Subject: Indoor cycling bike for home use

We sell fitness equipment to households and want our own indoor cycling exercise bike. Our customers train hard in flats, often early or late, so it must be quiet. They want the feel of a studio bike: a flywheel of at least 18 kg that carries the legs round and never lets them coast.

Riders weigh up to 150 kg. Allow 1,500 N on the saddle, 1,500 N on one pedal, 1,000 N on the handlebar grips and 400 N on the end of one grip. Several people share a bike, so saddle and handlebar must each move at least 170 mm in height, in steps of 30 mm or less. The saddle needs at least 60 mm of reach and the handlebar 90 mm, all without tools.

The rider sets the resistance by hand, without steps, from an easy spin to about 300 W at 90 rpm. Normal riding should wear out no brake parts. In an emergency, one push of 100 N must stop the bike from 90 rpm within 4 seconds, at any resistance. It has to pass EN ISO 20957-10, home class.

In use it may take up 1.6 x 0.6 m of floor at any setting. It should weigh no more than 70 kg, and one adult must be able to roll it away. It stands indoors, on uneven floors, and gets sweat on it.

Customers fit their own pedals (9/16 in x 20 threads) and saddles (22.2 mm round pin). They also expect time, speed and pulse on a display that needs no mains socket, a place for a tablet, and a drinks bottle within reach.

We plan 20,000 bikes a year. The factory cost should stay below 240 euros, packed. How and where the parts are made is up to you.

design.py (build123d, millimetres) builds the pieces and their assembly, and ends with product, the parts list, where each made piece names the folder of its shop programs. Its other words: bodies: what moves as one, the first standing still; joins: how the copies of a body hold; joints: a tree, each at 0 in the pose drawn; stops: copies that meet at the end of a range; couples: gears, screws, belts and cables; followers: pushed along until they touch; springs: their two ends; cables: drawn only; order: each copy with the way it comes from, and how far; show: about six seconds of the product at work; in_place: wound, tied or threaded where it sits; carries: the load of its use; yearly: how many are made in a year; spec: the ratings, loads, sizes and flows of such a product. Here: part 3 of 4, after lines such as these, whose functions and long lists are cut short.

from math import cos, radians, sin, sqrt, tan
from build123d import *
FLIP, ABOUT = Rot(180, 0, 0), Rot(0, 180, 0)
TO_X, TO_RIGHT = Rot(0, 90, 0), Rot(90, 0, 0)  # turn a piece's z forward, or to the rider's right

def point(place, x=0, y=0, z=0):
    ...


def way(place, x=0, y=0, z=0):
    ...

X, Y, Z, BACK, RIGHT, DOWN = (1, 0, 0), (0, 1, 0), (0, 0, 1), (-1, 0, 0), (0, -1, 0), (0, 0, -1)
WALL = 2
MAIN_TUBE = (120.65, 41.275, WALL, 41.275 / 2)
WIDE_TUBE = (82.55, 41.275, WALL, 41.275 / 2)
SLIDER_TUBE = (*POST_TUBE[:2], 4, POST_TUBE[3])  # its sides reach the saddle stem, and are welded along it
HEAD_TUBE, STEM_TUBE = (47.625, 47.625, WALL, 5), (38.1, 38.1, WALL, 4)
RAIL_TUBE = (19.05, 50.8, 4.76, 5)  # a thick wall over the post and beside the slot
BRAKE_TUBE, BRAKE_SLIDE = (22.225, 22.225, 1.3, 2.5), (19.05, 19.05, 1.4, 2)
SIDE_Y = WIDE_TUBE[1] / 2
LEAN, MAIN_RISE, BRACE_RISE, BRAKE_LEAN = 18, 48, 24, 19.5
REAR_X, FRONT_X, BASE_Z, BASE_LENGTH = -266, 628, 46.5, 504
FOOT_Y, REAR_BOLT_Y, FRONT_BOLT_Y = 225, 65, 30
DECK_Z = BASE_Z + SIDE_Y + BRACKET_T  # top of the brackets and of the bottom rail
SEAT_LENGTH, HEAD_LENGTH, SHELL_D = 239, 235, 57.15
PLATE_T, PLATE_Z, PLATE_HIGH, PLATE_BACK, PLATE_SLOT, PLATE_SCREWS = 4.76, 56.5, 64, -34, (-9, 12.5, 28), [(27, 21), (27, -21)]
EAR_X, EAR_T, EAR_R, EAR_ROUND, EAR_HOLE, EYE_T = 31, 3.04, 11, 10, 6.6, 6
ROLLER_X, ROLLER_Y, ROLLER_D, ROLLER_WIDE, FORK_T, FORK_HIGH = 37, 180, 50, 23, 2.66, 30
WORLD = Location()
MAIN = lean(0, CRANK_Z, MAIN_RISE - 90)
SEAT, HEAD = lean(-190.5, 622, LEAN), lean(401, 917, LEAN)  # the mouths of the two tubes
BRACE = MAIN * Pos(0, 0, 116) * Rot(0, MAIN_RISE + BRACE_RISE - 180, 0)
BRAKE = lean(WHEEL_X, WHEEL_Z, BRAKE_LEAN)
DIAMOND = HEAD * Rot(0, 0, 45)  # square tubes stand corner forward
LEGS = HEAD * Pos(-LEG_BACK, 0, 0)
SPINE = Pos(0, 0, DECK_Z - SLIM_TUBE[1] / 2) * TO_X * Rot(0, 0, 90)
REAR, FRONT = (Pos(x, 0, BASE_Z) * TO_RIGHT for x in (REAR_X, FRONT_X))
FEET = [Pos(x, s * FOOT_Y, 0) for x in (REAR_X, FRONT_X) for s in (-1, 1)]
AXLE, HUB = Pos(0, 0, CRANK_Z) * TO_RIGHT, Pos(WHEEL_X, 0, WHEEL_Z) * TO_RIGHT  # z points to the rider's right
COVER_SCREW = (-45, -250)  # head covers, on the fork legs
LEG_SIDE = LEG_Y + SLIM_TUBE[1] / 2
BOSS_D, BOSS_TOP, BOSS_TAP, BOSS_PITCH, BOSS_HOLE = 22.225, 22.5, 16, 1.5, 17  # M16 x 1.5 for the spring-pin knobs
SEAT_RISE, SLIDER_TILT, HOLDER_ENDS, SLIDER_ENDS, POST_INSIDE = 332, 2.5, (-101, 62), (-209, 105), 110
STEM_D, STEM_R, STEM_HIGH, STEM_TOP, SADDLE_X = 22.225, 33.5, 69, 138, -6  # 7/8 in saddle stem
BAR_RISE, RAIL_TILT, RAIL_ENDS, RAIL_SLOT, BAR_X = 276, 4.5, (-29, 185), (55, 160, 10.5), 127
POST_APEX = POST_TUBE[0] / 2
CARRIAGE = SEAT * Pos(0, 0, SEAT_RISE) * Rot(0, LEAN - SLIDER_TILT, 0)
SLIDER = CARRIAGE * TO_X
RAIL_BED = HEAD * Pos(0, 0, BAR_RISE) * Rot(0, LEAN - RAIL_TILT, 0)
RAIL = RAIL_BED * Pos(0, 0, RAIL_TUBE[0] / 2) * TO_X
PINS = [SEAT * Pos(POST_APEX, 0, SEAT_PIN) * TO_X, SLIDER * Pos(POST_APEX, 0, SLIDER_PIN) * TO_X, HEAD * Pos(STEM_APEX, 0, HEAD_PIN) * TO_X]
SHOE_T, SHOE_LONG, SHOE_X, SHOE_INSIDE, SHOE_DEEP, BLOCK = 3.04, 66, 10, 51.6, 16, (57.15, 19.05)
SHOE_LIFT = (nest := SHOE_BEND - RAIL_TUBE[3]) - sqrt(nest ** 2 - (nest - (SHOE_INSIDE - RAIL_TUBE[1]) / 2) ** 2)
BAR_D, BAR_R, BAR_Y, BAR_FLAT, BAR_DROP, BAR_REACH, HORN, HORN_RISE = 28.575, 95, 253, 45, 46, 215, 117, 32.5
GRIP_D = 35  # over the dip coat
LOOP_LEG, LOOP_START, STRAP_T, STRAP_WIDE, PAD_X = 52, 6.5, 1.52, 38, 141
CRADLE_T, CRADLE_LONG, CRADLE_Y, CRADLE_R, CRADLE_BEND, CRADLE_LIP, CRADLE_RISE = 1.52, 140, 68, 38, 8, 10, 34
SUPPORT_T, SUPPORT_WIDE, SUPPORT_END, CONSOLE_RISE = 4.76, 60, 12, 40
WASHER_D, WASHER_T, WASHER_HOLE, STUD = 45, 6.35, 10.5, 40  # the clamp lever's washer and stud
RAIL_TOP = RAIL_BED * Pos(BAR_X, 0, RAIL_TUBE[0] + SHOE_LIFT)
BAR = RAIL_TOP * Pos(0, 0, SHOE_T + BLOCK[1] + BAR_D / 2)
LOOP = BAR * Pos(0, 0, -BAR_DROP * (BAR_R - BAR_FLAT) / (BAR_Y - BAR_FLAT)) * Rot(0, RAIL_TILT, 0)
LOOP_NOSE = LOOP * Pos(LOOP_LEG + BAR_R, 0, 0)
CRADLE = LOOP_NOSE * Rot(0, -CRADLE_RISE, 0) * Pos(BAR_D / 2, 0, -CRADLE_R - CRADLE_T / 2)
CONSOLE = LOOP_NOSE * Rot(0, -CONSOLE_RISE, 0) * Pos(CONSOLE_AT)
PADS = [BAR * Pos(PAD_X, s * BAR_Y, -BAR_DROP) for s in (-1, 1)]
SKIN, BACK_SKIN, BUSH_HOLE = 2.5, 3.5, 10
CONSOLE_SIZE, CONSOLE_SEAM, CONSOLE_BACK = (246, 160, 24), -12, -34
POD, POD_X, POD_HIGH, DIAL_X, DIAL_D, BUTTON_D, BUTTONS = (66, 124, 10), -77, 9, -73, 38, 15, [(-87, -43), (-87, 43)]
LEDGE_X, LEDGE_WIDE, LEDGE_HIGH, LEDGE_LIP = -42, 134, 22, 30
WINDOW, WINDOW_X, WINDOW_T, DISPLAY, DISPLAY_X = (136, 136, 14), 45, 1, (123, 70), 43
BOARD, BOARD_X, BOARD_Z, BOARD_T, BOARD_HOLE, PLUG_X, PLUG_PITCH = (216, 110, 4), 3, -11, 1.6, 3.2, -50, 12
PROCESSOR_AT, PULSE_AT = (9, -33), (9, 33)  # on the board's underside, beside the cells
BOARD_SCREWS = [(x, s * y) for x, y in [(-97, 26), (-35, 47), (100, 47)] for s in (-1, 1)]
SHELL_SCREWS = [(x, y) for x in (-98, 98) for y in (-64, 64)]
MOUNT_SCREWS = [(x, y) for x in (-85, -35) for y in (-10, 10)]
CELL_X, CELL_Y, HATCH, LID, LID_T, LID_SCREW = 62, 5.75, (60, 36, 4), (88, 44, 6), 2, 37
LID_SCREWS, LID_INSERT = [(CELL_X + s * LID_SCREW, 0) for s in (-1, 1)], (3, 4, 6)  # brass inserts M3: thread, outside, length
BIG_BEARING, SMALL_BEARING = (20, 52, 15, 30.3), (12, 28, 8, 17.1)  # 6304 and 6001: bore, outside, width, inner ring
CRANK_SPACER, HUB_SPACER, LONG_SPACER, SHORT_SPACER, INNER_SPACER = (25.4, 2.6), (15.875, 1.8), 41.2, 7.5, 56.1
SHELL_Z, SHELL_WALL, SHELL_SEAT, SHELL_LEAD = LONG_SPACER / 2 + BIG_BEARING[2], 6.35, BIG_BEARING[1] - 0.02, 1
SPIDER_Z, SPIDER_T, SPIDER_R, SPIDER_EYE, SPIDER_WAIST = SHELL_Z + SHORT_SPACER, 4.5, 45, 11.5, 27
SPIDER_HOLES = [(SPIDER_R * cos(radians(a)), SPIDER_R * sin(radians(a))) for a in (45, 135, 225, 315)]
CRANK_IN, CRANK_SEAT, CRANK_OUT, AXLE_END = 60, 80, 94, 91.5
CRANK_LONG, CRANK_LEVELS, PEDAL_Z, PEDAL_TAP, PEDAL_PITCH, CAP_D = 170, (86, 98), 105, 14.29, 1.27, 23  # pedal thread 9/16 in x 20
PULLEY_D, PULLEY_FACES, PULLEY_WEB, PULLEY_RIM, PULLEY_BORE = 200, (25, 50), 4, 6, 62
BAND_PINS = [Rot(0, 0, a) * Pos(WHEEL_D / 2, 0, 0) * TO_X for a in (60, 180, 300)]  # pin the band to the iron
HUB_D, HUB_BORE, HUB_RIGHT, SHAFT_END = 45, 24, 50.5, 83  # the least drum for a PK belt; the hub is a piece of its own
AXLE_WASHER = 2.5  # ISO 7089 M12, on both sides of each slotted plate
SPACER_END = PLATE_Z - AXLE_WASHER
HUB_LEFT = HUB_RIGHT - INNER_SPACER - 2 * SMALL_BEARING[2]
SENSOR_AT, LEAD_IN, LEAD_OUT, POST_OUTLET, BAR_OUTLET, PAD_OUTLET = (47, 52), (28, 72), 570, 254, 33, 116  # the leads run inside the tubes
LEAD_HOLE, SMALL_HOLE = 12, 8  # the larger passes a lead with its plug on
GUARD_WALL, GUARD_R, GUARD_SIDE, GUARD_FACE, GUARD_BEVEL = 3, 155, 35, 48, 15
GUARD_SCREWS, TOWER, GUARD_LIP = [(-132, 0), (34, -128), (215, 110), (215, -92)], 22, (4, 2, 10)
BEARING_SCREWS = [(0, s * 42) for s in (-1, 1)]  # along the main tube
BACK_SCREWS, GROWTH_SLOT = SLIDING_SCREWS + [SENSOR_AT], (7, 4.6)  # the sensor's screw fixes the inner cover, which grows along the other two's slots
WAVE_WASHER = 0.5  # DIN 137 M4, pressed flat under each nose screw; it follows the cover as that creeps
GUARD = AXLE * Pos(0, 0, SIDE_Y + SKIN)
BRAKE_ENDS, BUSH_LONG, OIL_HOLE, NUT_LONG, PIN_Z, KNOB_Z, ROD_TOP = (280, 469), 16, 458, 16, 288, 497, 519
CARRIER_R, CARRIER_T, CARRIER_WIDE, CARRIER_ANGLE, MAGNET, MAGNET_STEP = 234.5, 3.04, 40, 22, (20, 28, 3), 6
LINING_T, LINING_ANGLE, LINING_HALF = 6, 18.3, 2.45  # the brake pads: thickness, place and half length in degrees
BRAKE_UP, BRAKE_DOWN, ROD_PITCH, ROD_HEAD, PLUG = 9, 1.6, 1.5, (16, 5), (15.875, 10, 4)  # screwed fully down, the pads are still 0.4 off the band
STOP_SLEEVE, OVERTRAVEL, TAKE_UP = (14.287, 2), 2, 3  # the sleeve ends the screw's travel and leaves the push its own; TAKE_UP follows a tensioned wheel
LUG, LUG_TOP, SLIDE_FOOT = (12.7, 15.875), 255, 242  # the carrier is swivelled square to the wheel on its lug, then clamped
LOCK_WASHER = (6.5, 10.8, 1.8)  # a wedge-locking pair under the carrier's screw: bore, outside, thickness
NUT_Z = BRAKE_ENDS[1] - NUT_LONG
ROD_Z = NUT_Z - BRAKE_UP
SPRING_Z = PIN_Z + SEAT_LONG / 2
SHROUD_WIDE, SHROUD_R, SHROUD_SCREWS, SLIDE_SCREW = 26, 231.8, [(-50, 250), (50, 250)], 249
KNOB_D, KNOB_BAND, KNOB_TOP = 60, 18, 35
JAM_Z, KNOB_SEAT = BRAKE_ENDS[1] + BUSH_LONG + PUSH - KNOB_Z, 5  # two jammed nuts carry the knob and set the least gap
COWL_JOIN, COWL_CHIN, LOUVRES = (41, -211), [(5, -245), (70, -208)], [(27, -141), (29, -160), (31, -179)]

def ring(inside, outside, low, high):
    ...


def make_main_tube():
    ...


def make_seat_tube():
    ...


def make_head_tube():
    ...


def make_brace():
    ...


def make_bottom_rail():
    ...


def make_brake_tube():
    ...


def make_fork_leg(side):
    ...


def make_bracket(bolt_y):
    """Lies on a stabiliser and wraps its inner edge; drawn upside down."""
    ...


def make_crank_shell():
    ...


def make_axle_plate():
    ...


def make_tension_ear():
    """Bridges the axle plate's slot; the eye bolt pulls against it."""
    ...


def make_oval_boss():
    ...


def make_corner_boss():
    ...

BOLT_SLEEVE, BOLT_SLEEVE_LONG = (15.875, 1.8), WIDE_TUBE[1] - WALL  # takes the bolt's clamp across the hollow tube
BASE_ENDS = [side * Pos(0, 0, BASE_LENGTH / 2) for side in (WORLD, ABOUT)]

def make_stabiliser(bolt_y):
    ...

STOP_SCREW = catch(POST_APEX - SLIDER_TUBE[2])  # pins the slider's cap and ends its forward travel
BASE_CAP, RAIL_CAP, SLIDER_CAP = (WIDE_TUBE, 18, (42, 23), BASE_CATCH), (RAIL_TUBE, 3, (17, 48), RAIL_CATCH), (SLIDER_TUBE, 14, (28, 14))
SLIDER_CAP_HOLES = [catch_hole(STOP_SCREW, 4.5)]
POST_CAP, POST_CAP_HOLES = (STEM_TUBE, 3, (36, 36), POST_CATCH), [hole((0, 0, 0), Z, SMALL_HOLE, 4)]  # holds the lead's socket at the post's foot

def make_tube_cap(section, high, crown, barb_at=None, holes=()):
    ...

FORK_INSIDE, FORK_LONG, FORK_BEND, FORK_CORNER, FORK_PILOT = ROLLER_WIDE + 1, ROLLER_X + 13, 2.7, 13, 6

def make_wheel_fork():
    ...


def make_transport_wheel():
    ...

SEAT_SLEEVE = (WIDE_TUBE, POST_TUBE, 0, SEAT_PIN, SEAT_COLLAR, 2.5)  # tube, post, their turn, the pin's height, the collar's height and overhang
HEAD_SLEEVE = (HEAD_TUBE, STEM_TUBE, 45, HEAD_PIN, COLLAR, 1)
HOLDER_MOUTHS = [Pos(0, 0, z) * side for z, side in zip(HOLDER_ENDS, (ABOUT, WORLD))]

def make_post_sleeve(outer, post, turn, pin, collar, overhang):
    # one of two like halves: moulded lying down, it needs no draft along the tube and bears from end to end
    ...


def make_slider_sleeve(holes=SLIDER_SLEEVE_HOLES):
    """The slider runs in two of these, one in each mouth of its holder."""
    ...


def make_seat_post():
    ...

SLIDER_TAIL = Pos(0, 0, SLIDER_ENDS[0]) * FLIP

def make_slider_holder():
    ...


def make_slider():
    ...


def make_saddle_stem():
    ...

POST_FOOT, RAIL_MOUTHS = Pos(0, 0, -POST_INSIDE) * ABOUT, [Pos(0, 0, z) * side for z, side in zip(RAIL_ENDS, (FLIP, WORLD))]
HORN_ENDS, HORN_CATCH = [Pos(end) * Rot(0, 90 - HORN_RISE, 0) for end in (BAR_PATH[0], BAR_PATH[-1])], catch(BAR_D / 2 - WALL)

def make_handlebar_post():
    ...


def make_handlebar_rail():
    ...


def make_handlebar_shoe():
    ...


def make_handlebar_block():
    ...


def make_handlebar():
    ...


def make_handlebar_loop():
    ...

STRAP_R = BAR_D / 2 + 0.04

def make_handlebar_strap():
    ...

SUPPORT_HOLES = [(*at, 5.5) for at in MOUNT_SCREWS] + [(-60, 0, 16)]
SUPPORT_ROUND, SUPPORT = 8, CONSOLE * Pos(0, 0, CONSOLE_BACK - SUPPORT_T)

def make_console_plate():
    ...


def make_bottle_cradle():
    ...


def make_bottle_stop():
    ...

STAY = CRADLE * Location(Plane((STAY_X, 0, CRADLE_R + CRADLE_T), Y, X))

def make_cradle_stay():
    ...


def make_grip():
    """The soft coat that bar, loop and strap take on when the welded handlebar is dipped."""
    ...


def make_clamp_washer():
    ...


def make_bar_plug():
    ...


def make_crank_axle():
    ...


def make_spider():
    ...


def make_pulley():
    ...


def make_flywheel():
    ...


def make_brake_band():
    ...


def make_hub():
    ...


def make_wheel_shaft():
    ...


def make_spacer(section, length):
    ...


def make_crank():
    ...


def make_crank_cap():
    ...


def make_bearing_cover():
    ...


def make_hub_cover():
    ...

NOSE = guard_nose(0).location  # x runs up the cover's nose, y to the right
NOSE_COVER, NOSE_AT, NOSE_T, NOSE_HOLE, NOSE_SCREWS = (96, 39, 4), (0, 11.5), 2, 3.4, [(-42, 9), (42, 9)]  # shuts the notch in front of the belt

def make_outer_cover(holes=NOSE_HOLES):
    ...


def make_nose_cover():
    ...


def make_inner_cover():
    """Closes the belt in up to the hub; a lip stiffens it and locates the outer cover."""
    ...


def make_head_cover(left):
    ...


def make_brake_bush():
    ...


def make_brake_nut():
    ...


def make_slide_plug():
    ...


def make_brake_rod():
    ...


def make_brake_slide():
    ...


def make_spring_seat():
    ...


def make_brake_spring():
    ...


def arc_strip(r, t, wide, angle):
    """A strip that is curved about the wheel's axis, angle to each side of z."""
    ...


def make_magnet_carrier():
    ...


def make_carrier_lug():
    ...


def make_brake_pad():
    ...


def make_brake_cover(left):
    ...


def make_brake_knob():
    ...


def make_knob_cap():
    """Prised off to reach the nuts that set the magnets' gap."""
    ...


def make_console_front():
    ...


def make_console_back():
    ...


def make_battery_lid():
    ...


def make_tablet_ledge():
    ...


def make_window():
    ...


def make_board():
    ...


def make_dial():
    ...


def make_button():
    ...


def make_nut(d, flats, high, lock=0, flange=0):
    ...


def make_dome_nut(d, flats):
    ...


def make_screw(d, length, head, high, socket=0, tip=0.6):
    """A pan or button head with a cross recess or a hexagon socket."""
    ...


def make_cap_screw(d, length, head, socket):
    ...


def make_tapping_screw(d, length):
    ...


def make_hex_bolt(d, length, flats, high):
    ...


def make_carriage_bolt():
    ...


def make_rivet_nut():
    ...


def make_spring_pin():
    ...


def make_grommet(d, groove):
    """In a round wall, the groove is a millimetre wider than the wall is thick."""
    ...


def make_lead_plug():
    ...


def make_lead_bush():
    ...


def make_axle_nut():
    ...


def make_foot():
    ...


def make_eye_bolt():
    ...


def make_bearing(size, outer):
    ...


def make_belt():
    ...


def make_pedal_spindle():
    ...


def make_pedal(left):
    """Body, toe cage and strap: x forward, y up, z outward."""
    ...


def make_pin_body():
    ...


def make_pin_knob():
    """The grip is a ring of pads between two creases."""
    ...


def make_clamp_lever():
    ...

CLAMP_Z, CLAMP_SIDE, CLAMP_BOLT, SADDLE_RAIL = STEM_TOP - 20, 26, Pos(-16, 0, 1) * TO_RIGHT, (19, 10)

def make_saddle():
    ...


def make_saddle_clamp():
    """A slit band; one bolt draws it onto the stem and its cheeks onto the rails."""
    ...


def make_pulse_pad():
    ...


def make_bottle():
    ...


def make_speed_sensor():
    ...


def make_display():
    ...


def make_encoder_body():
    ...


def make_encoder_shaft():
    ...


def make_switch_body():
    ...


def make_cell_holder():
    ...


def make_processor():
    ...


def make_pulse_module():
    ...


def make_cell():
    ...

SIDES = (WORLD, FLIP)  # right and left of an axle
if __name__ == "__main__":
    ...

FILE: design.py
    ROLLERS = [Pos(FRONT_X + WIDE_TUBE[0] / 2, s * ROLLER_Y, BASE_Z) for s in (-1, 1)]
    ROLLER_AXES = [place * Pos(ROLLER_X, 0, 0) * Rot(s * 90, 0, 0) for place, s in zip(ROLLERS, (1, -1))]
    BOLTS = [Pos(x, s * y, 0) for x, y in ((REAR_X, REAR_BOLT_Y), (FRONT_X, FRONT_BOLT_Y)) for s in (-1, 1)]

    UNDER = Pos(0, 0, BASE_Z - SIDE_Y) * FLIP
    EYES = [HUB * side * Pos(0, 0, PLATE_Z + PLATE_T + EYE_T / 2) for side in SIDES]
    PEDALS = [AXLE * side * Pos(0, -CRANK_LONG, PEDAL_Z) for side in SIDES]
    HALVES = (TO_RIGHT, TO_RIGHT * ABOUT)
    COWLS, SHROUDS = ([place * half for half in HALVES] for place in (HEAD, BRAKE))
    SADDLE = CARRIAGE * Pos(SADDLE_X, 0, CLAMP_Z)
    LEVER = RAIL_BED * Pos(BAR_X, 0, -WASHER_T) * FLIP
    ON_BOARD, UNDER_BOARD = CONSOLE * Pos(0, 0, BOARD_Z), CONSOLE * Pos(0, 0, BOARD_Z - BOARD_T) * FLIP
    GROMMETS = [MAIN * Pos(LEAD_IN[0], -SIDE_Y, LEAD_IN[1]) * TO_RIGHT, DIAMOND * Pos(STEM_TUBE[0] / 2, 0, POST_OUTLET) * TO_X]
    NOSE_SEATS = [HUB * Pos(x, y, PLATE_Z + PLATE_T + GUARD_WALL) for x, y in PLATE_SCREWS]
    LEFT_FACE = MAIN * Pos(0, SIDE_Y, 0) * Rot(-90, 0, 0)
    washer_8, dome_8, lock_8 = ring(8.4, 16, 0, 1.6), make_dome_nut(8, 13), make_nut(8, 13, 6.8, lock=9.2)
    long_screw, short_screw, small_screw, shell_screw = (make_tapping_screw(*size) for size in ((4.2, 19), (4.2, 13), (2.9, 9.5), (2.9, 13)))
    base_cap, rail_cap, crank = make_tube_cap(*BASE_CAP), make_tube_cap(*RAIL_CAP), make_crank()
    pin_body, pin_knob, oval_boss = make_pin_body(), make_pin_knob(), make_oval_boss()
    magnet, washer_12 = arc_strip(CARRIER_R - MAGNET[2], MAGNET[2], MAGNET[1], 2.45), ring(13, 24, 0, AXLE_WASHER)

    def copies(piece, places):
        return [place * piece for place in places]

    assembly = Compound(children=[
        MAIN * make_main_tube(),  # Main tube-1
        AXLE * make_crank_shell(),  # Crank shell-1
        BRAKE * make_brake_tube(),  # Brake tube-1
        DIAMOND * make_head_tube(),  # Head tube-1
        BRACE * make_brace(),  # Brace-1
        SEAT * make_seat_tube(),  # Seat tube-1
        SPINE * make_bottom_rail(),  # Bottom rail-1
        LEGS * make_fork_leg(-1),  # Right fork leg-1
        LEGS * make_fork_leg(1),  # Left fork leg-1
        Location(Plane((REAR_X, 0, DECK_Z), Y, DOWN)) * make_bracket(REAR_BOLT_Y),  # Rear bracket-1
        Location(Plane((FRONT_X, 0, DECK_Z), RIGHT, DOWN)) * make_bracket(FRONT_BOLT_Y),  # Front bracket-1
        *copies(make_axle_plate(), [HUB * Pos(0, 0, z) for z in (PLATE_Z, -PLATE_Z - PLATE_T)]),  # Axle plate
        *copies(make_tension_ear(), [eye * Pos(EAR_X, 0, 0) * TO_X * Rot(0, 0, 90) for eye in EYES]),  # Tension ear
        PINS[0] * oval_boss,  # Oval boss-1
        PINS[1] * oval_boss,  # Slider boss-1
        PINS[2] * make_corner_boss(),  # Corner boss-1
        REAR * make_stabiliser(REAR_BOLT_Y),  # Rear stabiliser-1
        FRONT * make_stabiliser(FRONT_BOLT_Y),  # Front stabiliser-1
        *copies(base_cap, [base * end for base in (REAR, FRONT) for end in BASE_ENDS]),  # Stabiliser cap
        *copies(make_spacer(BOLT_SLEEVE, BOLT_SLEEVE_LONG), [bolt * Pos(0, 0, BASE_Z - SIDE_Y + WALL) for bolt in BOLTS]),  # Bolt sleeve

        *copies(make_rivet_nut(), [foot * UNDER for foot in FEET]),  # Rivet nut
        *copies(make_foot(), FEET),  # Foot
        *copies(make_carriage_bolt(), [bolt * UNDER for bolt in BOLTS]),  # Carriage bolt

        *copies(washer_8, [bolt * Pos(0, 0, DECK_Z) for bolt in BOLTS]),  # Washer M8
        *copies(dome_8, [bolt * Pos(0, 0, DECK_Z + 1.6) for bolt in BOLTS]),  # Dome nut M8
        *copies(make_wheel_fork(), [place * TO_X for place in ROLLERS]),  # Wheel fork
        *copies(make_transport_wheel(), ROLLER_AXES),  # Transport wheel
        *copies(make_hex_bolt(8, 40, 13, 5.3), [axis * FLIP * Pos(0, 0, FORK_INSIDE / 2 + FORK_T) for axis in ROLLER_AXES]),  # Wheel bolt
        *copies(lock_8, [axis * Pos(0, 0, FORK_INSIDE / 2 + FORK_T) for axis in ROLLER_AXES]),  # Wheel nut

        *copies(make_bearing(BIG_BEARING, True), [AXLE * side * Pos(0, 0, LONG_SPACER / 2) for side in SIDES]),  # Crank bearing outer
        *copies(make_bearing(BIG_BEARING, False), [AXLE * side * Pos(0, 0, LONG_SPACER / 2) for side in SIDES]),  # Crank bearing inner
        AXLE * Pos(0, 0, -LONG_SPACER / 2) * make_spacer(CRANK_SPACER, LONG_SPACER),  # Long crank spacer-1
        *copies(make_spacer(CRANK_SPACER, SHORT_SPACER), [AXLE * side * Pos(0, 0, SHELL_Z) for side in SIDES]),  # Short crank spacer
        AXLE * make_crank_axle(),  # Crank axle-1
        AXLE * Pos(0, 0, SPIDER_Z) * make_spider(),  # Spider-1
        AXLE * make_pulley(),  # Pulley-1
        *copies(make_screw(8, 20, 14, 4.4, socket=5), [AXLE * Pos(x, y, SPIDER_Z + SPIDER_T) for x, y in SPIDER_HOLES]),  # Pulley bolt
        *copies(lock_8, [AXLE * Pos(x, y, SPIDER_Z - PULLEY_WEB) * FLIP for x, y in SPIDER_HOLES]),  # Pulley nut
        AXLE * Rot(0, 0, MAIN_RISE) * Pos(77, 0, SPIDER_Z - PULLEY_WEB) * FLIP * ring(0, 10, 0, 3),  # Sensor magnet-1
        AXLE * FLIP * Pos(0, 0, SPIDER_Z) * make_axle_nut(),  # Axle nut-1
        LEFT_FACE * make_bearing_cover(),  # Bearing cover-1
        *copies(short_screw, [LEFT_FACE * Pos(x, y, SKIN) for x, y in BEARING_SCREWS]),  # Bearing cover screw
        AXLE * crank,  # Right crank-1
        AXLE * FLIP * crank,  # Left crank-1
        *copies(make_nut(10, 14, 10, flange=19.5), [AXLE * side * Pos(0, 0, CRANK_SEAT) for side in SIDES]),  # Crank nut
        *copies(make_crank_cap(), [AXLE * side * Pos(0, 0, CRANK_OUT) for side in SIDES]),  # Crank cap
        PEDALS[0] * make_pedal_spindle(),  # Right spindle-1
        PEDALS[1] * make_pedal_spindle(),  # Left spindle-1
        PEDALS[0] * make_pedal(False),  # Right pedal-1
        PEDALS[1] * FLIP * Rot(0, 0, -32) * make_pedal(True),  # Left pedal-1
        AXLE * make_belt(),  # Belt-1
        HUB * make_flywheel(),  # Flywheel-1
        HUB * make_brake_band(),  # Brake band-1
        *copies(make_spring_pin(), [HUB * place * Pos(0, 0, -0.5) for place in BAND_PINS]),  # Band pin
        HUB * make_hub(),  # Hub-1
        *copies(make_bearing(SMALL_BEARING, True), [HUB * Pos(0, 0, z) for z in (HUB_RIGHT - SMALL_BEARING[2], HUB_LEFT)]),  # Hub bearing outer
        *copies(make_bearing(SMALL_BEARING, False), [HUB * Pos(0, 0, z) for z in (HUB_RIGHT - SMALL_BEARING[2], HUB_LEFT)]),  # Hub bearing inner
        HUB * Pos(0, 0, HUB_LEFT + SMALL_BEARING[2]) * make_spacer(HUB_SPACER, INNER_SPACER),  # Inner hub spacer-1
        HUB * Pos(0, 0, HUB_RIGHT) * make_spacer(HUB_SPACER, SPACER_END - HUB_RIGHT),  # Right hub spacer-1
        HUB * Pos(0, 0, -SPACER_END) * make_spacer(HUB_SPACER, SPACER_END + HUB_LEFT),  # Left hub spacer-1
        *copies(washer_12, [HUB * side * Pos(0, 0, SPACER_END) for side in SIDES]),  # Inner washer
        HUB * Pos(0, 0, HUB_LEFT - 2) * FLIP * make_hub_cover(),  # Hub cover-1
        HUB * make_wheel_shaft(),  # Wheel shaft-1
        *copies(make_eye_bolt(), EYES),  # Eye bolt
        *copies(make_nut(6, 10, 5.2, lock=7), [eye * Pos(EAR_X + EAR_T, 0, 0) * TO_X for eye in EYES]),  # Tension nut
        *copies(washer_12, [eye * Pos(0, 0, EYE_T / 2) for eye in EYES]),  # Washer M12
        *copies(make_dome_nut(12, 18), [eye * Pos(0, 0, EYE_T / 2 + AXLE_WASHER) for eye in EYES]),  # Dome nut M12
        GUARD * make_inner_cover(),  # Inner cover-1
        GUARD * make_outer_cover(),  # Outer cover-1
        GUARD * Pos(SENSOR_AT) * Rot(0, 0, MAIN_RISE - 90) * make_speed_sensor(),  # Speed sensor-1
        *copies(short_screw, [GUARD * Pos(x, y, 2 * ((x, y) == SENSOR_AT)) for x, y in BACK_SCREWS]),  # Frame screw
        *copies(long_screw, [GUARD * Pos(x, y, TOWER - SKIN) * FLIP for x, y in GUARD_SCREWS]),  # Cover screw
        *copies(ring(4.3, 9, 0, WAVE_WASHER), NOSE_SEATS),  # Nose wave washer
        *copies(make_screw(4, 8, 8, 3.1), [seat * Pos(0, 0, WAVE_WASHER) for seat in NOSE_SEATS]),  # Nose screw
        GUARD * NOSE * make_nose_cover(),  # Nose cover-1
        *copies(small_screw, [GUARD * NOSE * Pos(x, y, NOSE_T) for x, y in NOSE_SCREWS]),  # Nose cover screw
        COWLS[0] * make_head_cover(False),  # Right head cover-1
        COWLS[1] * make_head_cover(True),  # Left head cover-1
        *copies(short_screw, [cowl * Pos(s * COVER_SCREW[0], COVER_SCREW[1], LEG_SIDE + 2) for cowl, s in zip(COWLS, (1, -1))]),  # Head cover screw
        COWLS[1] * Pos(-COWL_JOIN[0], COWL_JOIN[1], SKIN) * long_screw,  # Head joint screw-1

        BRAKE * make_brake_slide(),  # Brake slide-1
        BRAKE * make_slide_plug(),  # Slide plug-1
        BRAKE * make_magnet_carrier(),  # Magnet carrier-1
        BRAKE * Pos(0, BRAKE_SLIDE[2] + (LUG[1] - BRAKE_SLIDE[0]) / 2) * make_carrier_lug(),  # Carrier lug-1
        SHROUDS[0] * Pos(0, SLIDE_SCREW, BRAKE_SLIDE[0] / 2) * ring(*LOCK_WASHER[:2], 0, LOCK_WASHER[2]),  # Carrier lock washer-1
        SHROUDS[0] * Pos(0, SLIDE_SCREW, BRAKE_SLIDE[0] / 2 + LOCK_WASHER[2]) * make_cap_screw(6, 10, 10, 5),  # Carrier screw-1
        *copies(magnet, [BRAKE * Rot(0, k * MAGNET_STEP, 0) for k in (-2, 0, 2)]),  # North magnet
        *copies(magnet, [BRAKE * Rot(0, k * MAGNET_STEP, 0) for k in (-1, 1)]),  # South magnet
        *copies(make_brake_pad(), [BRAKE * Rot(0, s * LINING_ANGLE, 0) for s in (-1, 1)]),  # Brake pad
        BRAKE * Pos(0, 0, SPRING_Z) * make_brake_spring(),  # Brake spring-1
        BRAKE * make_spring_seat(),  # Spring seat-1
        BRAKE * Pos(0, 0, PIN_Z) * TO_X * Pos(0, 0, 12) * make_spring_pin(),  # Spring pin-1
        SHROUDS[0] * make_brake_cover(False),  # Right brake cover-1
        SHROUDS[1] * make_brake_cover(True),  # Left brake cover-1
        *copies(long_screw, [SHROUDS[1] * Pos(x, y, SKIN) for x, y in SHROUD_SCREWS]),  # Brake cover screw
        SHROUDS[1] * Pos(0, SLIDE_SCREW, BRAKE_SLIDE[0] / 2 + SKIN) * make_cap_screw(6, 12, 10, 5),  # Slide screw-1
        BRAKE * make_brake_rod(),  # Brake rod-1
        BRAKE * make_brake_nut(),  # Brake nut-1
        BRAKE * make_brake_bush(),  # Brake bush-1
        BRAKE * Pos(0, 0, BRAKE_ENDS[1]) * make_spacer(STOP_SLEEVE, BUSH_LONG + OVERTRAVEL),  # Stop sleeve-1
        BRAKE * Pos(0, 0, KNOB_Z) * make_brake_knob(),  # Brake knob-1
        BRAKE * Pos(0, 0, KNOB_Z + JAM_Z) * make_nut(10, 16, 5),  # Jam nut-1
        BRAKE * Pos(0, 0, KNOB_Z + JAM_Z + 5) * make_nut(10, 16, 8.4),  # Knob nut-1
        BRAKE * Pos(0, 0, KNOB_Z + KNOB_SEAT + 3) * make_nut(10, 16, 8.4, lock=11.4),  # Knob lock nut-1
        BRAKE * Pos(0, 0, KNOB_Z + KNOB_BAND) * make_knob_cap(),  # Knob cap-1

        *copies(make_post_sleeve(*SEAT_SLEEVE), [SEAT * half for half in HALVES]),  # Seat sleeve
        SEAT * make_seat_post(),  # Seat post-1
        SLIDER * make_slider_holder(),  # Slider holder-1
        *copies(make_slider_sleeve(), [SLIDER * mouth for mouth in HOLDER_MOUTHS]),  # Slider sleeve
        SLIDER * make_slider(),  # Slider-1
        CARRIAGE * make_saddle_stem(),  # Saddle stem-1
        SLIDER * SLIDER_TAIL * make_tube_cap(*SLIDER_CAP, holes=SLIDER_CAP_HOLES),  # Slider cap-1
        SLIDER * SLIDER_TAIL * STOP_SCREW * Pos(SLIDER_TUBE[2], 0, 0) * TO_X * make_screw(4, 8, 8, 3.1),  # Stop screw-1
        SADDLE * make_saddle(),  # Saddle-1
        SADDLE * make_saddle_clamp(),  # Saddle clamp-1
        SADDLE * CLAMP_BOLT * FLIP * Pos(0, 0, CLAMP_SIDE) * make_hex_bolt(8, 65, 13, 5.3),  # Saddle bolt-1
        SADDLE * CLAMP_BOLT * Pos(0, 0, CLAMP_SIDE) * lock_8,  # Saddle nut-1
        *copies(pin_body, PINS),  # Pin body
        *copies(pin_knob, PINS),  # Pin knob

        *copies(make_post_sleeve(*HEAD_SLEEVE), [HEAD * half for half in HALVES]),  # Head sleeve
        DIAMOND * make_handlebar_post(),  # Handlebar post-1
        DIAMOND * POST_FOOT * make_tube_cap(*POST_CAP, POST_CAP_HOLES),  # Post cap-1
        RAIL * make_handlebar_rail(),  # Handlebar rail-1
        *copies(rail_cap, [RAIL * mouth for mouth in RAIL_MOUTHS]),  # Rail cap
        RAIL_TOP * Pos(SHOE_X, 0, SHOE_T) * FLIP * make_handlebar_shoe(),  # Handlebar shoe-1
        RAIL_TOP * Pos(0, 0, SHOE_T + BLOCK[1] / 2) * TO_X * make_handlebar_block(),  # Handlebar block-1
        BAR * make_handlebar(),  # Handlebar-1
        BAR * Location(Plane((-STRAP_R - STRAP_T, 0, 0), Y, X)) * make_handlebar_strap(),  # Handlebar strap-1
        LOOP * make_handlebar_loop(),  # Handlebar loop-1
        SUPPORT * make_console_plate(),  # Console plate-1
        CRADLE * make_bottle_cradle(),  # Bottle cradle-1
        CRADLE * Location(Plane((-CRADLE_T, 0, -CRADLE_R - CRADLE_T), Y, X)) * make_bottle_stop(),  # Bottle stop-1
        STAY * make_cradle_stay(),  # Cradle stay-1
        BAR * make_grip(),  # Grip-1
        *copies(make_grommet(LEAD_HOLE, WALL), GROMMETS),  # Grommet
        MAIN * Pos(MAIN_TUBE[0] / 2, 0, LEAD_OUT) * TO_X * make_grommet(LEAD_HOLE, WALL + 1),  # Outlet grommet-1
        BAR * Pos(BAR_D / 2, BAR_OUTLET) * TO_X * make_grommet(SMALL_HOLE, WALL + 1),  # Bar grommet-1
        DIAMOND * POST_FOOT * Pos(0, 0, POST_CAP[1]) * make_lead_plug(),  # Lead plug-1
        *copies(make_bar_plug(), [BAR * end for end in HORN_ENDS]),  # Bar plug
        *copies(make_pulse_pad(), PADS),  # Pulse pad
        *copies(short_screw, [pad * FLIP * Pos(0, 0, BAR_D / 2) for pad in PADS]),  # Pad screw
        LEVER * FLIP * make_clamp_washer(),  # Clamp washer-1
        LEVER * make_clamp_lever(),  # Clamp lever-1
        CRADLE * Pos(0, -CRADLE_Y, 36.5 - CRADLE_R) * TO_X * make_bottle(),  # Bottle-1

        CONSOLE * make_console_front(),  # Console front-1

        CONSOLE * make_console_back(),  # Console back-1
        CONSOLE * Pos(*SUPPORT_HOLES[-1][:2], CONSOLE_BACK) * FLIP * make_lead_bush(),  # Lead bush-1

        CONSOLE * Location(Plane((LEDGE_X, 0, 0), Z, X)) * Rot(0, 1, 0) * make_tablet_ledge(),  # Tablet ledge-1
        CONSOLE * Pos(WINDOW_X, 0, 0) * make_window(),  # Window-1
        CONSOLE * Pos(0, 0, BOARD_Z - BOARD_T) * make_board(),  # Board-1
        ON_BOARD * Pos(DISPLAY_X, 0) * make_display(),  # Display-1
        ON_BOARD * Pos(DIAL_X, 0) * make_encoder_body(),  # Encoder body-1
        ON_BOARD * Pos(DIAL_X, 0) * make_encoder_shaft(),  # Encoder shaft-1
        CONSOLE * Pos(DIAL_X, 0) * make_dial(),  # Dial-1
        *copies(make_switch_body(), [ON_BOARD * Pos(at) for at in BUTTONS]),  # Switch body
        *copies(ring(0, 3.5, 2.7, 9.5), [ON_BOARD * Pos(at) for at in BUTTONS]),  # Switch plunger
        *copies(make_button(), [CONSOLE * Pos(at) for at in BUTTONS]),  # Button
        UNDER_BOARD * Pos(CELL_X, 0) * make_cell_holder(),  # Cell holder-1
        UNDER_BOARD * Pos(PROCESSOR_AT) * make_processor(),  # Processor-1
        UNDER_BOARD * Pos(PULSE_AT) * make_pulse_module(),  # Pulse module-1
        *copies(make_cell(), [UNDER_BOARD * Pos(CELL_X - s * 22.15, s * CELL_Y, 6.75) * Rot(0, s * 90, 0) for s in (-1, 1)]),  # Cell
        CONSOLE * Pos(CELL_X, 0, CONSOLE_BACK) * make_battery_lid(),  # Battery lid-1
        *copies(small_screw, [CONSOLE * Pos(x, y, BOARD_Z - BOARD_T) * FLIP for x, y in BOARD_SCREWS]),  # Board screw
        *copies(shell_screw, [CONSOLE * Pos(x, y, CONSOLE_SEAM - 6) * FLIP for x, y in SHELL_SCREWS]),  # Shell screw
        *copies(make_screw(3, 8, 5.6, 2.4, tip=0.35), [CONSOLE * Pos(x, y, CONSOLE_BACK - LID_T) * FLIP for x, y in LID_SCREWS]),  # Lid screw
        *copies(ring(*LID_INSERT[:2], -LID_INSERT[2], 0), [CONSOLE * Pos(x, y, CONSOLE_BACK) * FLIP for x, y in LID_SCREWS]),  # Lid insert
        *copies(ring(5, 6, -8, 0), [CONSOLE * Pos(x, y, CONSOLE_BACK) * FLIP for x, y in MOUNT_SCREWS]),  # Insert
        *copies(make_screw(5, 12, 9.5, 3.7), [CONSOLE * Pos(x, y, CONSOLE_BACK - SUPPORT_T) * FLIP for x, y in MOUNT_SCREWS]),  # Console screw
    ])


# ================================================================ Product
def names(*pieces):
    """Copy names: "Foot 4" gives Foot-1 to Foot-4."""
    counted = [p.rsplit(" ", 1) if p.rsplit(" ", 1)[-1].isdigit() else (p, 1) for p in pieces]
    return [f"{name}-{k + 1}" for name, count in counted for k in range(int(count))]


def made(material, finish, *pieces, **more):
    return {name: dict(folder=name.lower().replace(" ", "_"), material=material, finish=finish, **more) for name in pieces}


def bought(name, material, finish, grams, **more):
    return dict(bought=name, material=material, finish=finish, grams=grams, **more)


def thread(male, d, pitch, start, end, **more):
    return [{"male": male, "d": d, "pitch": pitch, "from": start, "to": end, **more}]


def joined(how, *pairs):
    return [[*(c if c[-1].isdigit() and "-" in c else c + "-1" for c in pair.split(" + ")), how] for pair in pairs]


def put(copies, place=WORLD, toward=Z, travel=80):
    return {"put": copies if isinstance(copies, list) else [copies], "from": way(place, *toward), "travel": travel}


def group(name, first, *steps):
    return {"group": name, "steps": [{"put": [first]}, *steps]}


def joint(name, kind, on, moves, place, axis, **more):
    return dict(name=name, type=kind, on=on, moves=moves, at=point(place), axis=way(place, *axis), **more)


def lead(*stations):
    """A two-core lead through (body, place, point, direction) stations."""
    return {"d": 2.5, "finish": "black rubber", "through": [[body, point(place, *at), way(place, *along)] for body, place, at, along in stations]}


def to_board(side):
    x, y = SUPPORT_HOLES[-1][0], 2.5 * side
    return [("handlebar", CRADLE, (0, 14 + y, 9), X), ("handlebar", CONSOLE, (x, y, CONSOLE_BACK - 9), Z), ("handlebar", CONSOLE, (x, y, CONSOLE_BACK + 7), Z),
            ("handlebar", CONSOLE, (PLUG_X, side * PLUG_PITCH, BOARD_Z - BOARD_T), Z)]


SENSOR_LEAD = lead(  # drawn through the main tube on a wire; coiled in the head tube, where it follows the post and unplugs from its foot
    ("frame", MAIN, (11.5, -26, 77), X), ("frame", MAIN, (21, -27, 74), X), ("frame", MAIN, (LEAD_IN[0], -22, LEAD_IN[1]), Y), ("frame", MAIN, (LEAD_IN[0], -16, LEAD_IN[1]), Y),
    ("frame", MAIN, (LEAD_IN[0], -10, LEAD_IN[1] + 12), Z), ("frame", MAIN, (20, -15, LEAD_OUT - 50), Z), ("frame", MAIN, (MAIN_TUBE[0] / 2 - 4, 0, LEAD_OUT), X), ("frame", MAIN, (MAIN_TUBE[0] / 2 + 4, 0, LEAD_OUT), X),
    ("frame", HEAD, (0, 0, -HEAD_LENGTH), Z), ("handlebar post", HEAD, (0, 0, -POST_INSIDE - 13), Z))
POST_LEAD = lead(
    ("handlebar post", HEAD, (0, 0, 9 - POST_INSIDE), Z), ("handlebar post", HEAD, (0, 0, POST_OUTLET - 20), Z),
    ("handlebar post", DIAMOND, (STEM_TUBE[0] / 2 - 4, 0, POST_OUTLET), X), ("handlebar post", DIAMOND, (STEM_TUBE[0] / 2 + 4, 0, POST_OUTLET), X), ("handlebar post", RAIL, (14, 40, 45), Z),
    ("handlebar post", RAIL, (3, 95, 110), Z), ("handlebar", RAIL, (3, 35, BAR_X + 70), Z),
    *to_board(0))
PULSE_LEADS = [lead(
    ("handlebar", BAR, (PAD_OUTLET, s * BAR_Y, GRIP_D / 2 - BAR_DROP), DOWN), ("handlebar", BAR, (BAR_R, s * BAR_Y, -BAR_DROP), BACK),
    ("handlebar", BAR, (0, s * (BAR_Y - BAR_R), -BAR_DROP * 0.55), (0, -s, 0.2)), ("handlebar", BAR, (0, BAR_OUTLET + s * 20, 0), (0, -s, 0)),
    ("handlebar", BAR, (BAR_D / 2 - 3, BAR_OUTLET + s * 1.25, 0), X), ("handlebar", BAR, (BAR_D / 2 + 3, BAR_OUTLET + s * 1.25, 0), X),
    ("handlebar", LOOP_NOSE, (-10, 28 + s * 1.5, -GRIP_D / 2 - 12), X), *to_board(s)) for s in (-1, 1)]
STEEL, STRONG, FRAME, GREY, DARK, ZINC = "mild steel S235", "structural steel S355", "white paint", "light grey plastic", "dark grey plastic", "zinc steel"
GRIP = "dark grey paint"
CRANK_BEARING = "deep groove ball bearing 6304-2RS, 20 x 52 x 15, static rating 7.8 kN"
PIN_UNIT, SADDLE_UNIT = "spring-pin locking knob M16x1.5, pin 10, travel 8, grip 50", "exercise bike saddle 260 x 210 with clamp for a 22.2 stem"
ENCODER, SWITCH = "surface-mount encoder EC11 with push switch and a knurled 6 mm shaft, 20 detents, 5 V", "surface-mount push switch 6 mm, 9.5 high, 12 V 50 mA"
SEAT_DROP = -(MAIN_TUBE[0] / 2 + point(MAIN.inverse() * SEAT, POST_APEX, 0, -POST_INSIDE)[0]) / way(MAIN.inverse() * SEAT, 0, 0, -1)[0]
SLIDER_RANGE, BAR_DROP_MOST = [-28.3, 94], 242.5
LEVER_OUT = 360 * (STUD - WASHER_T - RAIL_TUBE[0] - SHOE_LIFT - SHOE_T + 0.5) / 1.5
RAIL_RANGE = [RAIL_SLOT[0] - BAR_X - 0.25, RAIL_SLOT[1] - BAR_X + 0.25]
KNOB_RANGE = [-360 * BRAKE_DOWN / ROD_PITCH, 360 * BRAKE_UP / ROD_PITCH]
BASES = 2 * ["Rear stabiliser"] + 2 * ["Front stabiliser"]
CONSOLE_COPIES = names("Console front", "Console back", "Tablet ledge", "Window", "Board", "Display", "Encoder body", "Switch body 2", "Cell holder", "Processor", "Pulse module", "Cell 2",
                       "Battery lid", "Board screw 6", "Shell screw 4", "Lid screw 2", "Lid insert 2", "Insert 4", "Console screw 4", "Lead bush")

product = {
    "name": "Indoor cycling exercise bike",
    "yearly": 20000,
    "pieces": {
        **made(STRONG, FRAME, "Main tube", "Crank shell", "Brake tube", "Brake bush", "Head tube", "Brace", "Seat tube", "Bottom rail", "Right fork leg", "Left fork leg", "Rear bracket",
               "Front bracket", "Axle plate", "Tension ear", "Oval boss", "Corner boss", "Rear stabiliser", "Front stabiliser", "Bolt sleeve", "Wheel fork"),
        **made(STRONG, "chrome", "Seat post", "Slider holder", "Slider boss", "Slider", "Saddle stem", "Handlebar post", "Handlebar rail"),
        **made(STRONG, GRIP, "Handlebar shoe", "Handlebar block", "Handlebar", "Handlebar strap", "Handlebar loop", "Console plate", "Bottle cradle", "Bottle stop", "Cradle stay"),
        **made(STRONG, ZINC, "Long crank spacer", "Short crank spacer", "Inner hub spacer", "Right hub spacer", "Left hub spacer", "Clamp washer"),
        **made(STEEL, ZINC, "Brake slide", "Slide plug", "Spring seat", "Magnet carrier", "Carrier lug", "Stop sleeve"),
        **made(STEEL, ZINC, "Brake nut", threads=thread(False, 10, ROD_PITCH, (0, 0, NUT_Z), (0, 0, NUT_Z + NUT_LONG))),
        **made("cold-heading steel C10C", ZINC, "Brake rod", threads=thread(True, 10, ROD_PITCH, (0, 0, ROD_Z + 2), (0, 0, ROD_TOP))),
        **made(STEEL, "blackened steel", "Spider"),
        **made("alloy steel 42CrMo4", "blackened steel", "Crank axle"),
        **made("steel C45", "blackened steel", "Hub", "Wheel shaft"),
        **made("steel C45", GRIP, "Right crank", "Left crank"),
        **made("cast iron", "silver paint", "Flywheel"),
        **made("aluminium 1050-H14", "aluminium", "Brake band"),
        **made("aluminium A380", "aluminium", "Pulley"),
        **made("spring steel", "blackened steel", "Brake spring"),
        **made("ABS", GREY, "Outer cover", "Inner cover", "Nose cover", "Right head cover", "Left head cover", "Right brake cover", "Left brake cover", "Console front", "Console back", "Battery lid"),
        **made("ABS", DARK, "Brake knob", "Knob cap", "Tablet ledge", "Dial", "Button"),
        **made("PP", DARK, "Stabiliser cap", "Slider cap", "Post cap", "Rail cap", "Bar plug", "Crank cap", "Bearing cover", "Hub cover", "Seat sleeve", "Slider sleeve", "Head sleeve"),
        **made("PVC", DARK, "Transport wheel"),
        **made("PC", "clear", "Window"),
        **made("FR4", "green", "Board"),
        **{name: {"bought": size} for size, pieces in {
            "ISO7089 M8": ["Washer M8"], "DIN1587 M8": ["Dome nut M8"], "ISO7040 M8": ["Wheel nut", "Pulley nut", "Saddle nut"],
            "BEARING 6001": ["Hub bearing outer", "Hub bearing inner"],
            "ISO7380 M8x20": ["Pulley bolt"], "MAGNET 10x3": ["Sensor magnet"], "ISO7040 M6": ["Tension nut"],
            "ISO7089 M12": ["Washer M12", "Inner washer"], "DIN1587 M12x1.25": ["Dome nut M12"], "TAPPING 4.2x13": ["Frame screw", "Head cover screw", "Pad screw", "Bearing cover screw"],
            "TAPPING 4.2x19": ["Cover screw", "Head joint screw", "Brake cover screw"], "ISO7045 M4x8": ["Nose screw", "Stop screw"], "ISO4762 M6x10": ["Carrier screw"], "DIN137 M4": ["Nose wave washer"],
            "ISO4035 M10": ["Jam nut"], "ISO4032 M10": ["Knob nut"], "ISO7040 M10": ["Knob lock nut"], "CELL AAA": ["Cell"], "TAPPING 2.9x9.5": ["Board screw", "Nose cover screw"],
            "TAPPING 2.9x13": ["Shell screw"], "INSERT M5x8": ["Insert"], "INSERT M3x6": ["Lid insert"], "ISO7045 M3x8": ["Lid screw"], "ISO7045 M5x12": ["Console screw"]}.items() for name in pieces},
        **{name: {"bought": size, "finish": "zinc flake steel"} for name, size in (("Wheel bolt", "ISO4017 M8x40"), ("Saddle bolt", "ISO4017 M8x65"))},
        "Carrier lock washer": bought("wedge-locking washer pair M6, DIN 25201, 6.5 x 10.8 x 1.8", "hardened steel", "zinc flake steel", 0.7),
        "Slide screw": bought("socket cap screw M6 x 12, ISO 4762, class 8.8, zinc plated, with a nylon locking patch, DIN 267-28", ZINC, ZINC, 5,
                              threads=thread(True, 6, 1, (0, 0, -12), (0, 0, 0))),
        "Rivet nut": bought("blind rivet nut M8, flat head, sheet 0.5-3, steel", ZINC, ZINC, 7, threads=thread(False, 8, 1.25, (0, 0, -8.5), (0, 0, -16.5))),
        "Foot": bought("levelling foot M8 x 25, rubber base 58, 150 kg", "steel stud, rubber base", "black rubber", 70, threads=thread(True, 8, 1.25, (0, 0, 22), (0, 0, 47))),
        "Carriage bolt": bought("carriage bolt M8 x 55, DIN 603, class 4.6, zinc plated", ZINC, ZINC, 25, threads=thread(True, 8, 1.25, (0, 0, -55), (0, 0, -33))),
        "Axle nut": bought("self-locking shaft nut GUK M20 x 1, with a nylon ring", ZINC, ZINC, 36, threads=thread(False, 20, 1, (0, 0, 0), (0, 0, 9.6))),
        "Crank nut": bought("crank nut M10 x 1.25, 14 across flats, serrated flange 19.5, class 8", ZINC, ZINC, 13, threads=thread(False, 10, 1.25, (0, 0, 0), (0, 0, 10))),
        "Eye bolt": bought("belt tensioner eye bolt M6 x 43, eye 12", ZINC, ZINC, 16, threads=thread(True, 6, 1, (14, 0, 0), (43, 0, 0))),
        "Right spindle": bought("right pedal 9/16 x 20 with toe cage and strap", "steel", "blackened steel", 80, threads=thread(True, PEDAL_TAP, PEDAL_PITCH, (0, 0, -13), (0, 0, 0))),
        "Left spindle": bought("left pedal 9/16 x 20 LH with toe cage and strap", "steel", "blackened steel", 80, threads=thread(True, PEDAL_TAP, PEDAL_PITCH, (0, 0, -13), (0, 0, 0), left=True)),  # a left-hand thread, as is the left crank's
        "Right pedal": bought("right pedal 9/16 x 20 with toe cage and strap", "aluminium", DARK, 300),
        "Left pedal": bought("left pedal 9/16 x 20 LH with toe cage and strap", "aluminium", DARK, 300),
        "Belt": bought("ribbed belt 5PK1315", "rubber", "black rubber", 110),
        "Crank bearing outer": bought(CRANK_BEARING, "steel", "chrome", 105),
        "Crank bearing inner": bought(CRANK_BEARING, "steel", "chrome", 45),
        "Brake pad": bought("moulded brake lining pad 28 x 20 x 6, asbestos-free, back curved to a radius of 234.5", "hard brake lining", "black plastic", 7),
        "Speed sensor": bought("reed switch sensor with lead, 10 V 0.1 A", "ABS", "black plastic", 5),
        "North magnet": bought("NdFeB arc magnet 28 x 20 x 3, north inside, nickel plated", "NdFeB magnet", "nickel", 13),
        "South magnet": bought("NdFeB arc magnet 28 x 20 x 3, south inside, nickel plated", "NdFeB magnet", "nickel", 13),
        "Grommet": bought("cable grommet 12 x 9 for a 2 mm wall", "rubber", "black rubber", 0.7, flexible=True),
        "Outlet grommet": bought("cable grommet 12 x 9 for a 3 mm wall", "rubber", "black rubber", 0.8, flexible=True),
        "Bar grommet": bought("cable grommet 8 x 5 for a 3 mm wall", "rubber", "black rubber", 0.5, flexible=True),
        "Lead plug": bought("two-pin plug with its snap-in panel socket, hole 8, 12 V 1 A", "pa6", "black plastic", 2),
        "Grip": bought("soft PVC plastisol, dip coated 3 mm thick", "plastisol resin, cured to a vinyl rubber", "dark grey rubber", 520),  # bought as a liquid; the welded bar is dipped and baked
        "Lead bush": bought("strain-relief bush for a flat cord 2.5 x 7.5, hole 10", "pa6", "black plastic", 1),
        "Band pin": bought("slotted spring pin ISO 8752 5 x 24, stainless A2", "stainless steel 304", "stainless steel", 2),
        "Spring pin": bought("slotted spring pin ISO 8752 5 x 24, heavy duty, 17.54 kN", "spring steel", "blackened steel", 2),
        "Saddle": bought(SADDLE_UNIT, "PP shell on steel rails, padded", DARK, 650),
        "Saddle clamp": bought(SADDLE_UNIT, "steel", ZINC, 140),
        "Pin body": bought(PIN_UNIT, ZINC, ZINC, 35, threads=thread(True, BOSS_TAP, BOSS_PITCH, (0, 0, 0), (0, 0, BOSS_TOP + 2))),
        "Pin knob": bought(PIN_UNIT, "steel pin with a PA6 grip", DARK, 70),
        "Clamp lever": bought("adjustable clamping lever M10 x 40, lever 84 mm, zinc", "zinc on a steel stud", GRIP, 150, threads=thread(True, 10, 1.5, (0, 0, -STUD), (0, 0, 0))),
        "Pulse pad": bought("hand pulse sensor with two stainless plates and lead", "ABS", "stainless steel", 25),
        "Bottle": bought("drinks bottle 73 x 220, 650 ml", "HDPE", "white plastic", 70),
        "Display": bought("segment LCD glass 129 x 78 with I2C driver and two rows of pins, 3 V", "glass", "#8fa9a0 plastic", 60),
        "Encoder body": bought(ENCODER, ZINC, ZINC, 4.5),
        "Encoder shaft": bought(ENCODER, "aluminium", "aluminium", 1.4),
        "Switch body": bought(SWITCH, "pa6", "black plastic", 0.25),
        "Switch plunger": bought(SWITCH, "pom", "grey plastic", 0.1),
        "Cell holder": bought("battery holder 2 x AAA with spring contacts and four solder pins, 3 V", "PP", "black plastic", 5),
        "Processor": bought("low-power microcontroller LQFP-48 with I2C and a 12-bit converter, 3.6 V", "epoxy resin", "black plastic", 0.2),
        "Pulse module": bought("heart-rate module 28 x 35 with AD8232 amplifier and its filter, soldered flat, 3.5 V", "FR4", "green", 4),
    },
    "bodies": {
        "frame": ["Main tube-1"],  # with the feet as levelled; each screws 2 mm in and 5 mm out
        "cranks": names("Crank axle", "Spider", "Pulley", "Pulley bolt 4", "Pulley nut 4", "Sensor magnet", "Crank bearing inner 2", "Long crank spacer", "Short crank spacer 2",
                        "Axle nut", "Right crank", "Left crank", "Crank nut 2", "Crank cap 2", "Right spindle", "Left spindle"),
        "right pedal": ["Right pedal-1"], "left pedal": ["Left pedal-1"],
        "flywheel": names("Flywheel", "Brake band", "Band pin 3", "Hub", "Hub bearing outer 2"),
        "right wheel": ["Transport wheel-1"], "left wheel": ["Transport wheel-2"],
        "brake nut": ["Brake nut-1", "Stop sleeve-1"],
        "brake knob": names("Brake rod", "Brake knob", "Jam nut", "Knob nut", "Knob lock nut", "Knob cap"),
        "magnets": names("Brake slide", "Slide plug", "Magnet carrier", "Carrier lug", "Carrier lock washer", "Carrier screw", "North magnet 3", "South magnet 2", "Brake pad 2",
                         "Right brake cover", "Left brake cover", "Brake cover screw 2", "Slide screw"),
        "seat post": names("Seat post", "Slider holder", "Slider sleeve 2") + ["Slider boss-1", "Pin body-2"],
        "saddle": names("Slider", "Saddle stem", "Slider cap", "Stop screw", "Saddle", "Saddle clamp", "Saddle bolt", "Saddle nut"),
        "seat pin": ["Pin knob-1"], "slider pin": ["Pin knob-2"], "head pin": ["Pin knob-3"],
        "handlebar post": names("Handlebar post", "Post cap", "Handlebar rail", "Rail cap 2", "Lead plug") + ["Grommet-2"],
        "handlebar": names("Handlebar shoe", "Handlebar block", "Handlebar", "Handlebar strap", "Handlebar loop", "Console plate", "Bottle cradle", "Bottle stop", "Cradle stay",
                           "Bar plug 2", "Pulse pad 2", "Pad screw 2", "Bottle", "Grip", "Bar grommet") + CONSOLE_COPIES,
        "lever": names("Clamp lever", "Clamp washer"),
        "dial": names("Encoder shaft", "Dial"),
        "right button": ["Switch plunger-1", "Button-1"], "left button": ["Switch plunger-2", "Button-2"],
    },
    "joins": [
        *joined("weld",  # MIG, in jigs; the spider from its outer side only
                *(f"{piece} + Main tube" for piece in ("Crank shell", "Brake tube", "Head tube", "Brace", "Rear bracket", "Bottom rail", "Right fork leg", "Left fork leg")),
                "Brake bush + Brake tube", "Seat tube + Brace", "Oval boss + Seat tube", "Corner boss + Head tube", "Bottom rail + Rear bracket", "Bottom rail + Front bracket",
                "Right fork leg + Front bracket", "Left fork leg + Front bracket", "Axle plate-1 + Right fork leg", "Axle plate-2 + Left fork leg",
                *(f"Tension ear-{k} + Axle plate-{k}" for k in (1, 2)), *(f"Wheel fork-{k} + Front stabiliser" for k in (1, 2)),
                "Spider + Crank axle", "Slide plug + Brake slide", "Carrier lug + Magnet carrier", "Slider holder + Seat post", "Slider boss-1 + Slider holder",
                "Saddle stem + Slider", "Handlebar rail + Handlebar post", "Handlebar block + Handlebar shoe", "Handlebar + Handlebar block", "Handlebar strap + Handlebar block",
                "Handlebar strap + Handlebar", "Handlebar loop + Handlebar", "Console plate + Handlebar loop", "Bottle cradle + Handlebar loop", "Bottle stop + Bottle cradle",
                "Cradle stay + Bottle cradle", "Cradle stay + Console plate", *(f"Bolt sleeve-{k + 1} + {base}" for k, base in enumerate(BASES))),
        *joined("press",
                *(f"{piece}-{k} + {seat}" for k in (1, 2) for piece, seat in (
                    ("Crank bearing outer", "Crank shell"), ("Crank bearing inner", "Crank axle"), ("Hub bearing outer", "Hub"), ("Button", f"Switch plunger-{k}"))),
                *(f"Band pin-{k} + {piece}" for k in (1, 2, 3) for piece in ("Flywheel", "Brake band")),  # drilled through both at once
                "Hub + Flywheel", "Hub cover + Left hub spacer", "Spring pin + Brake tube",
                "Slider cap + Slider", "Dial + Encoder shaft",
                "Right crank + Crank axle", "Left crank + Crank axle",  # drawn onto the tapers by their nuts
                *(f"{copy} + Console back" for copy in names("Insert 4", "Lid insert 2"))),  # knurled, and melted in
        *joined("crimp", *(f"Rivet nut-{k + 1} + {base}" for k, base in enumerate(BASES))),
        *joined("glue", *(f"{copy} + Magnet carrier" for copy in names("North magnet 3", "South magnet 2", "Brake pad 2")),
                "Brake band + Flywheel", "Grip + Handlebar", "Grip + Handlebar loop", "Sensor magnet + Pulley", "Window + Console front", "Tablet ledge + Console front"),
        *joined("solder", *(f"{copy} + Board" for copy in names("Display", "Encoder body", "Switch body 2", "Cell holder", "Processor", "Pulse module"))),
        *joined("clamp", "Saddle clamp + Saddle stem"),
        *joined("snap", "Cell-1 + Cell holder", "Cell-2 + Cell holder", "Outlet grommet + Main tube", "Grommet-1 + Main tube", "Grommet-2 + Handlebar post", "Bar grommet + Handlebar",
                "Knob cap + Brake knob", "Lead plug + Post cap", "Lead bush + Console back", "Crank cap-1 + Right crank", "Crank cap-2 + Left crank", "Post cap + Handlebar post",
                *(f"Stabiliser cap-{k + 1} + {base}" for k, base in enumerate(BASES)),
                *(f"{piece}-{k} + {seat}" for k in (1, 2) for piece, seat in (("Slider sleeve", "Slider holder"), ("Rail cap", "Handlebar rail"), ("Bar plug", "Handlebar")))),
        *joined("rests", "Bottle + Bottle cradle", "Bottle + Bottle stop", "Spring seat + Spring pin"),
    ],
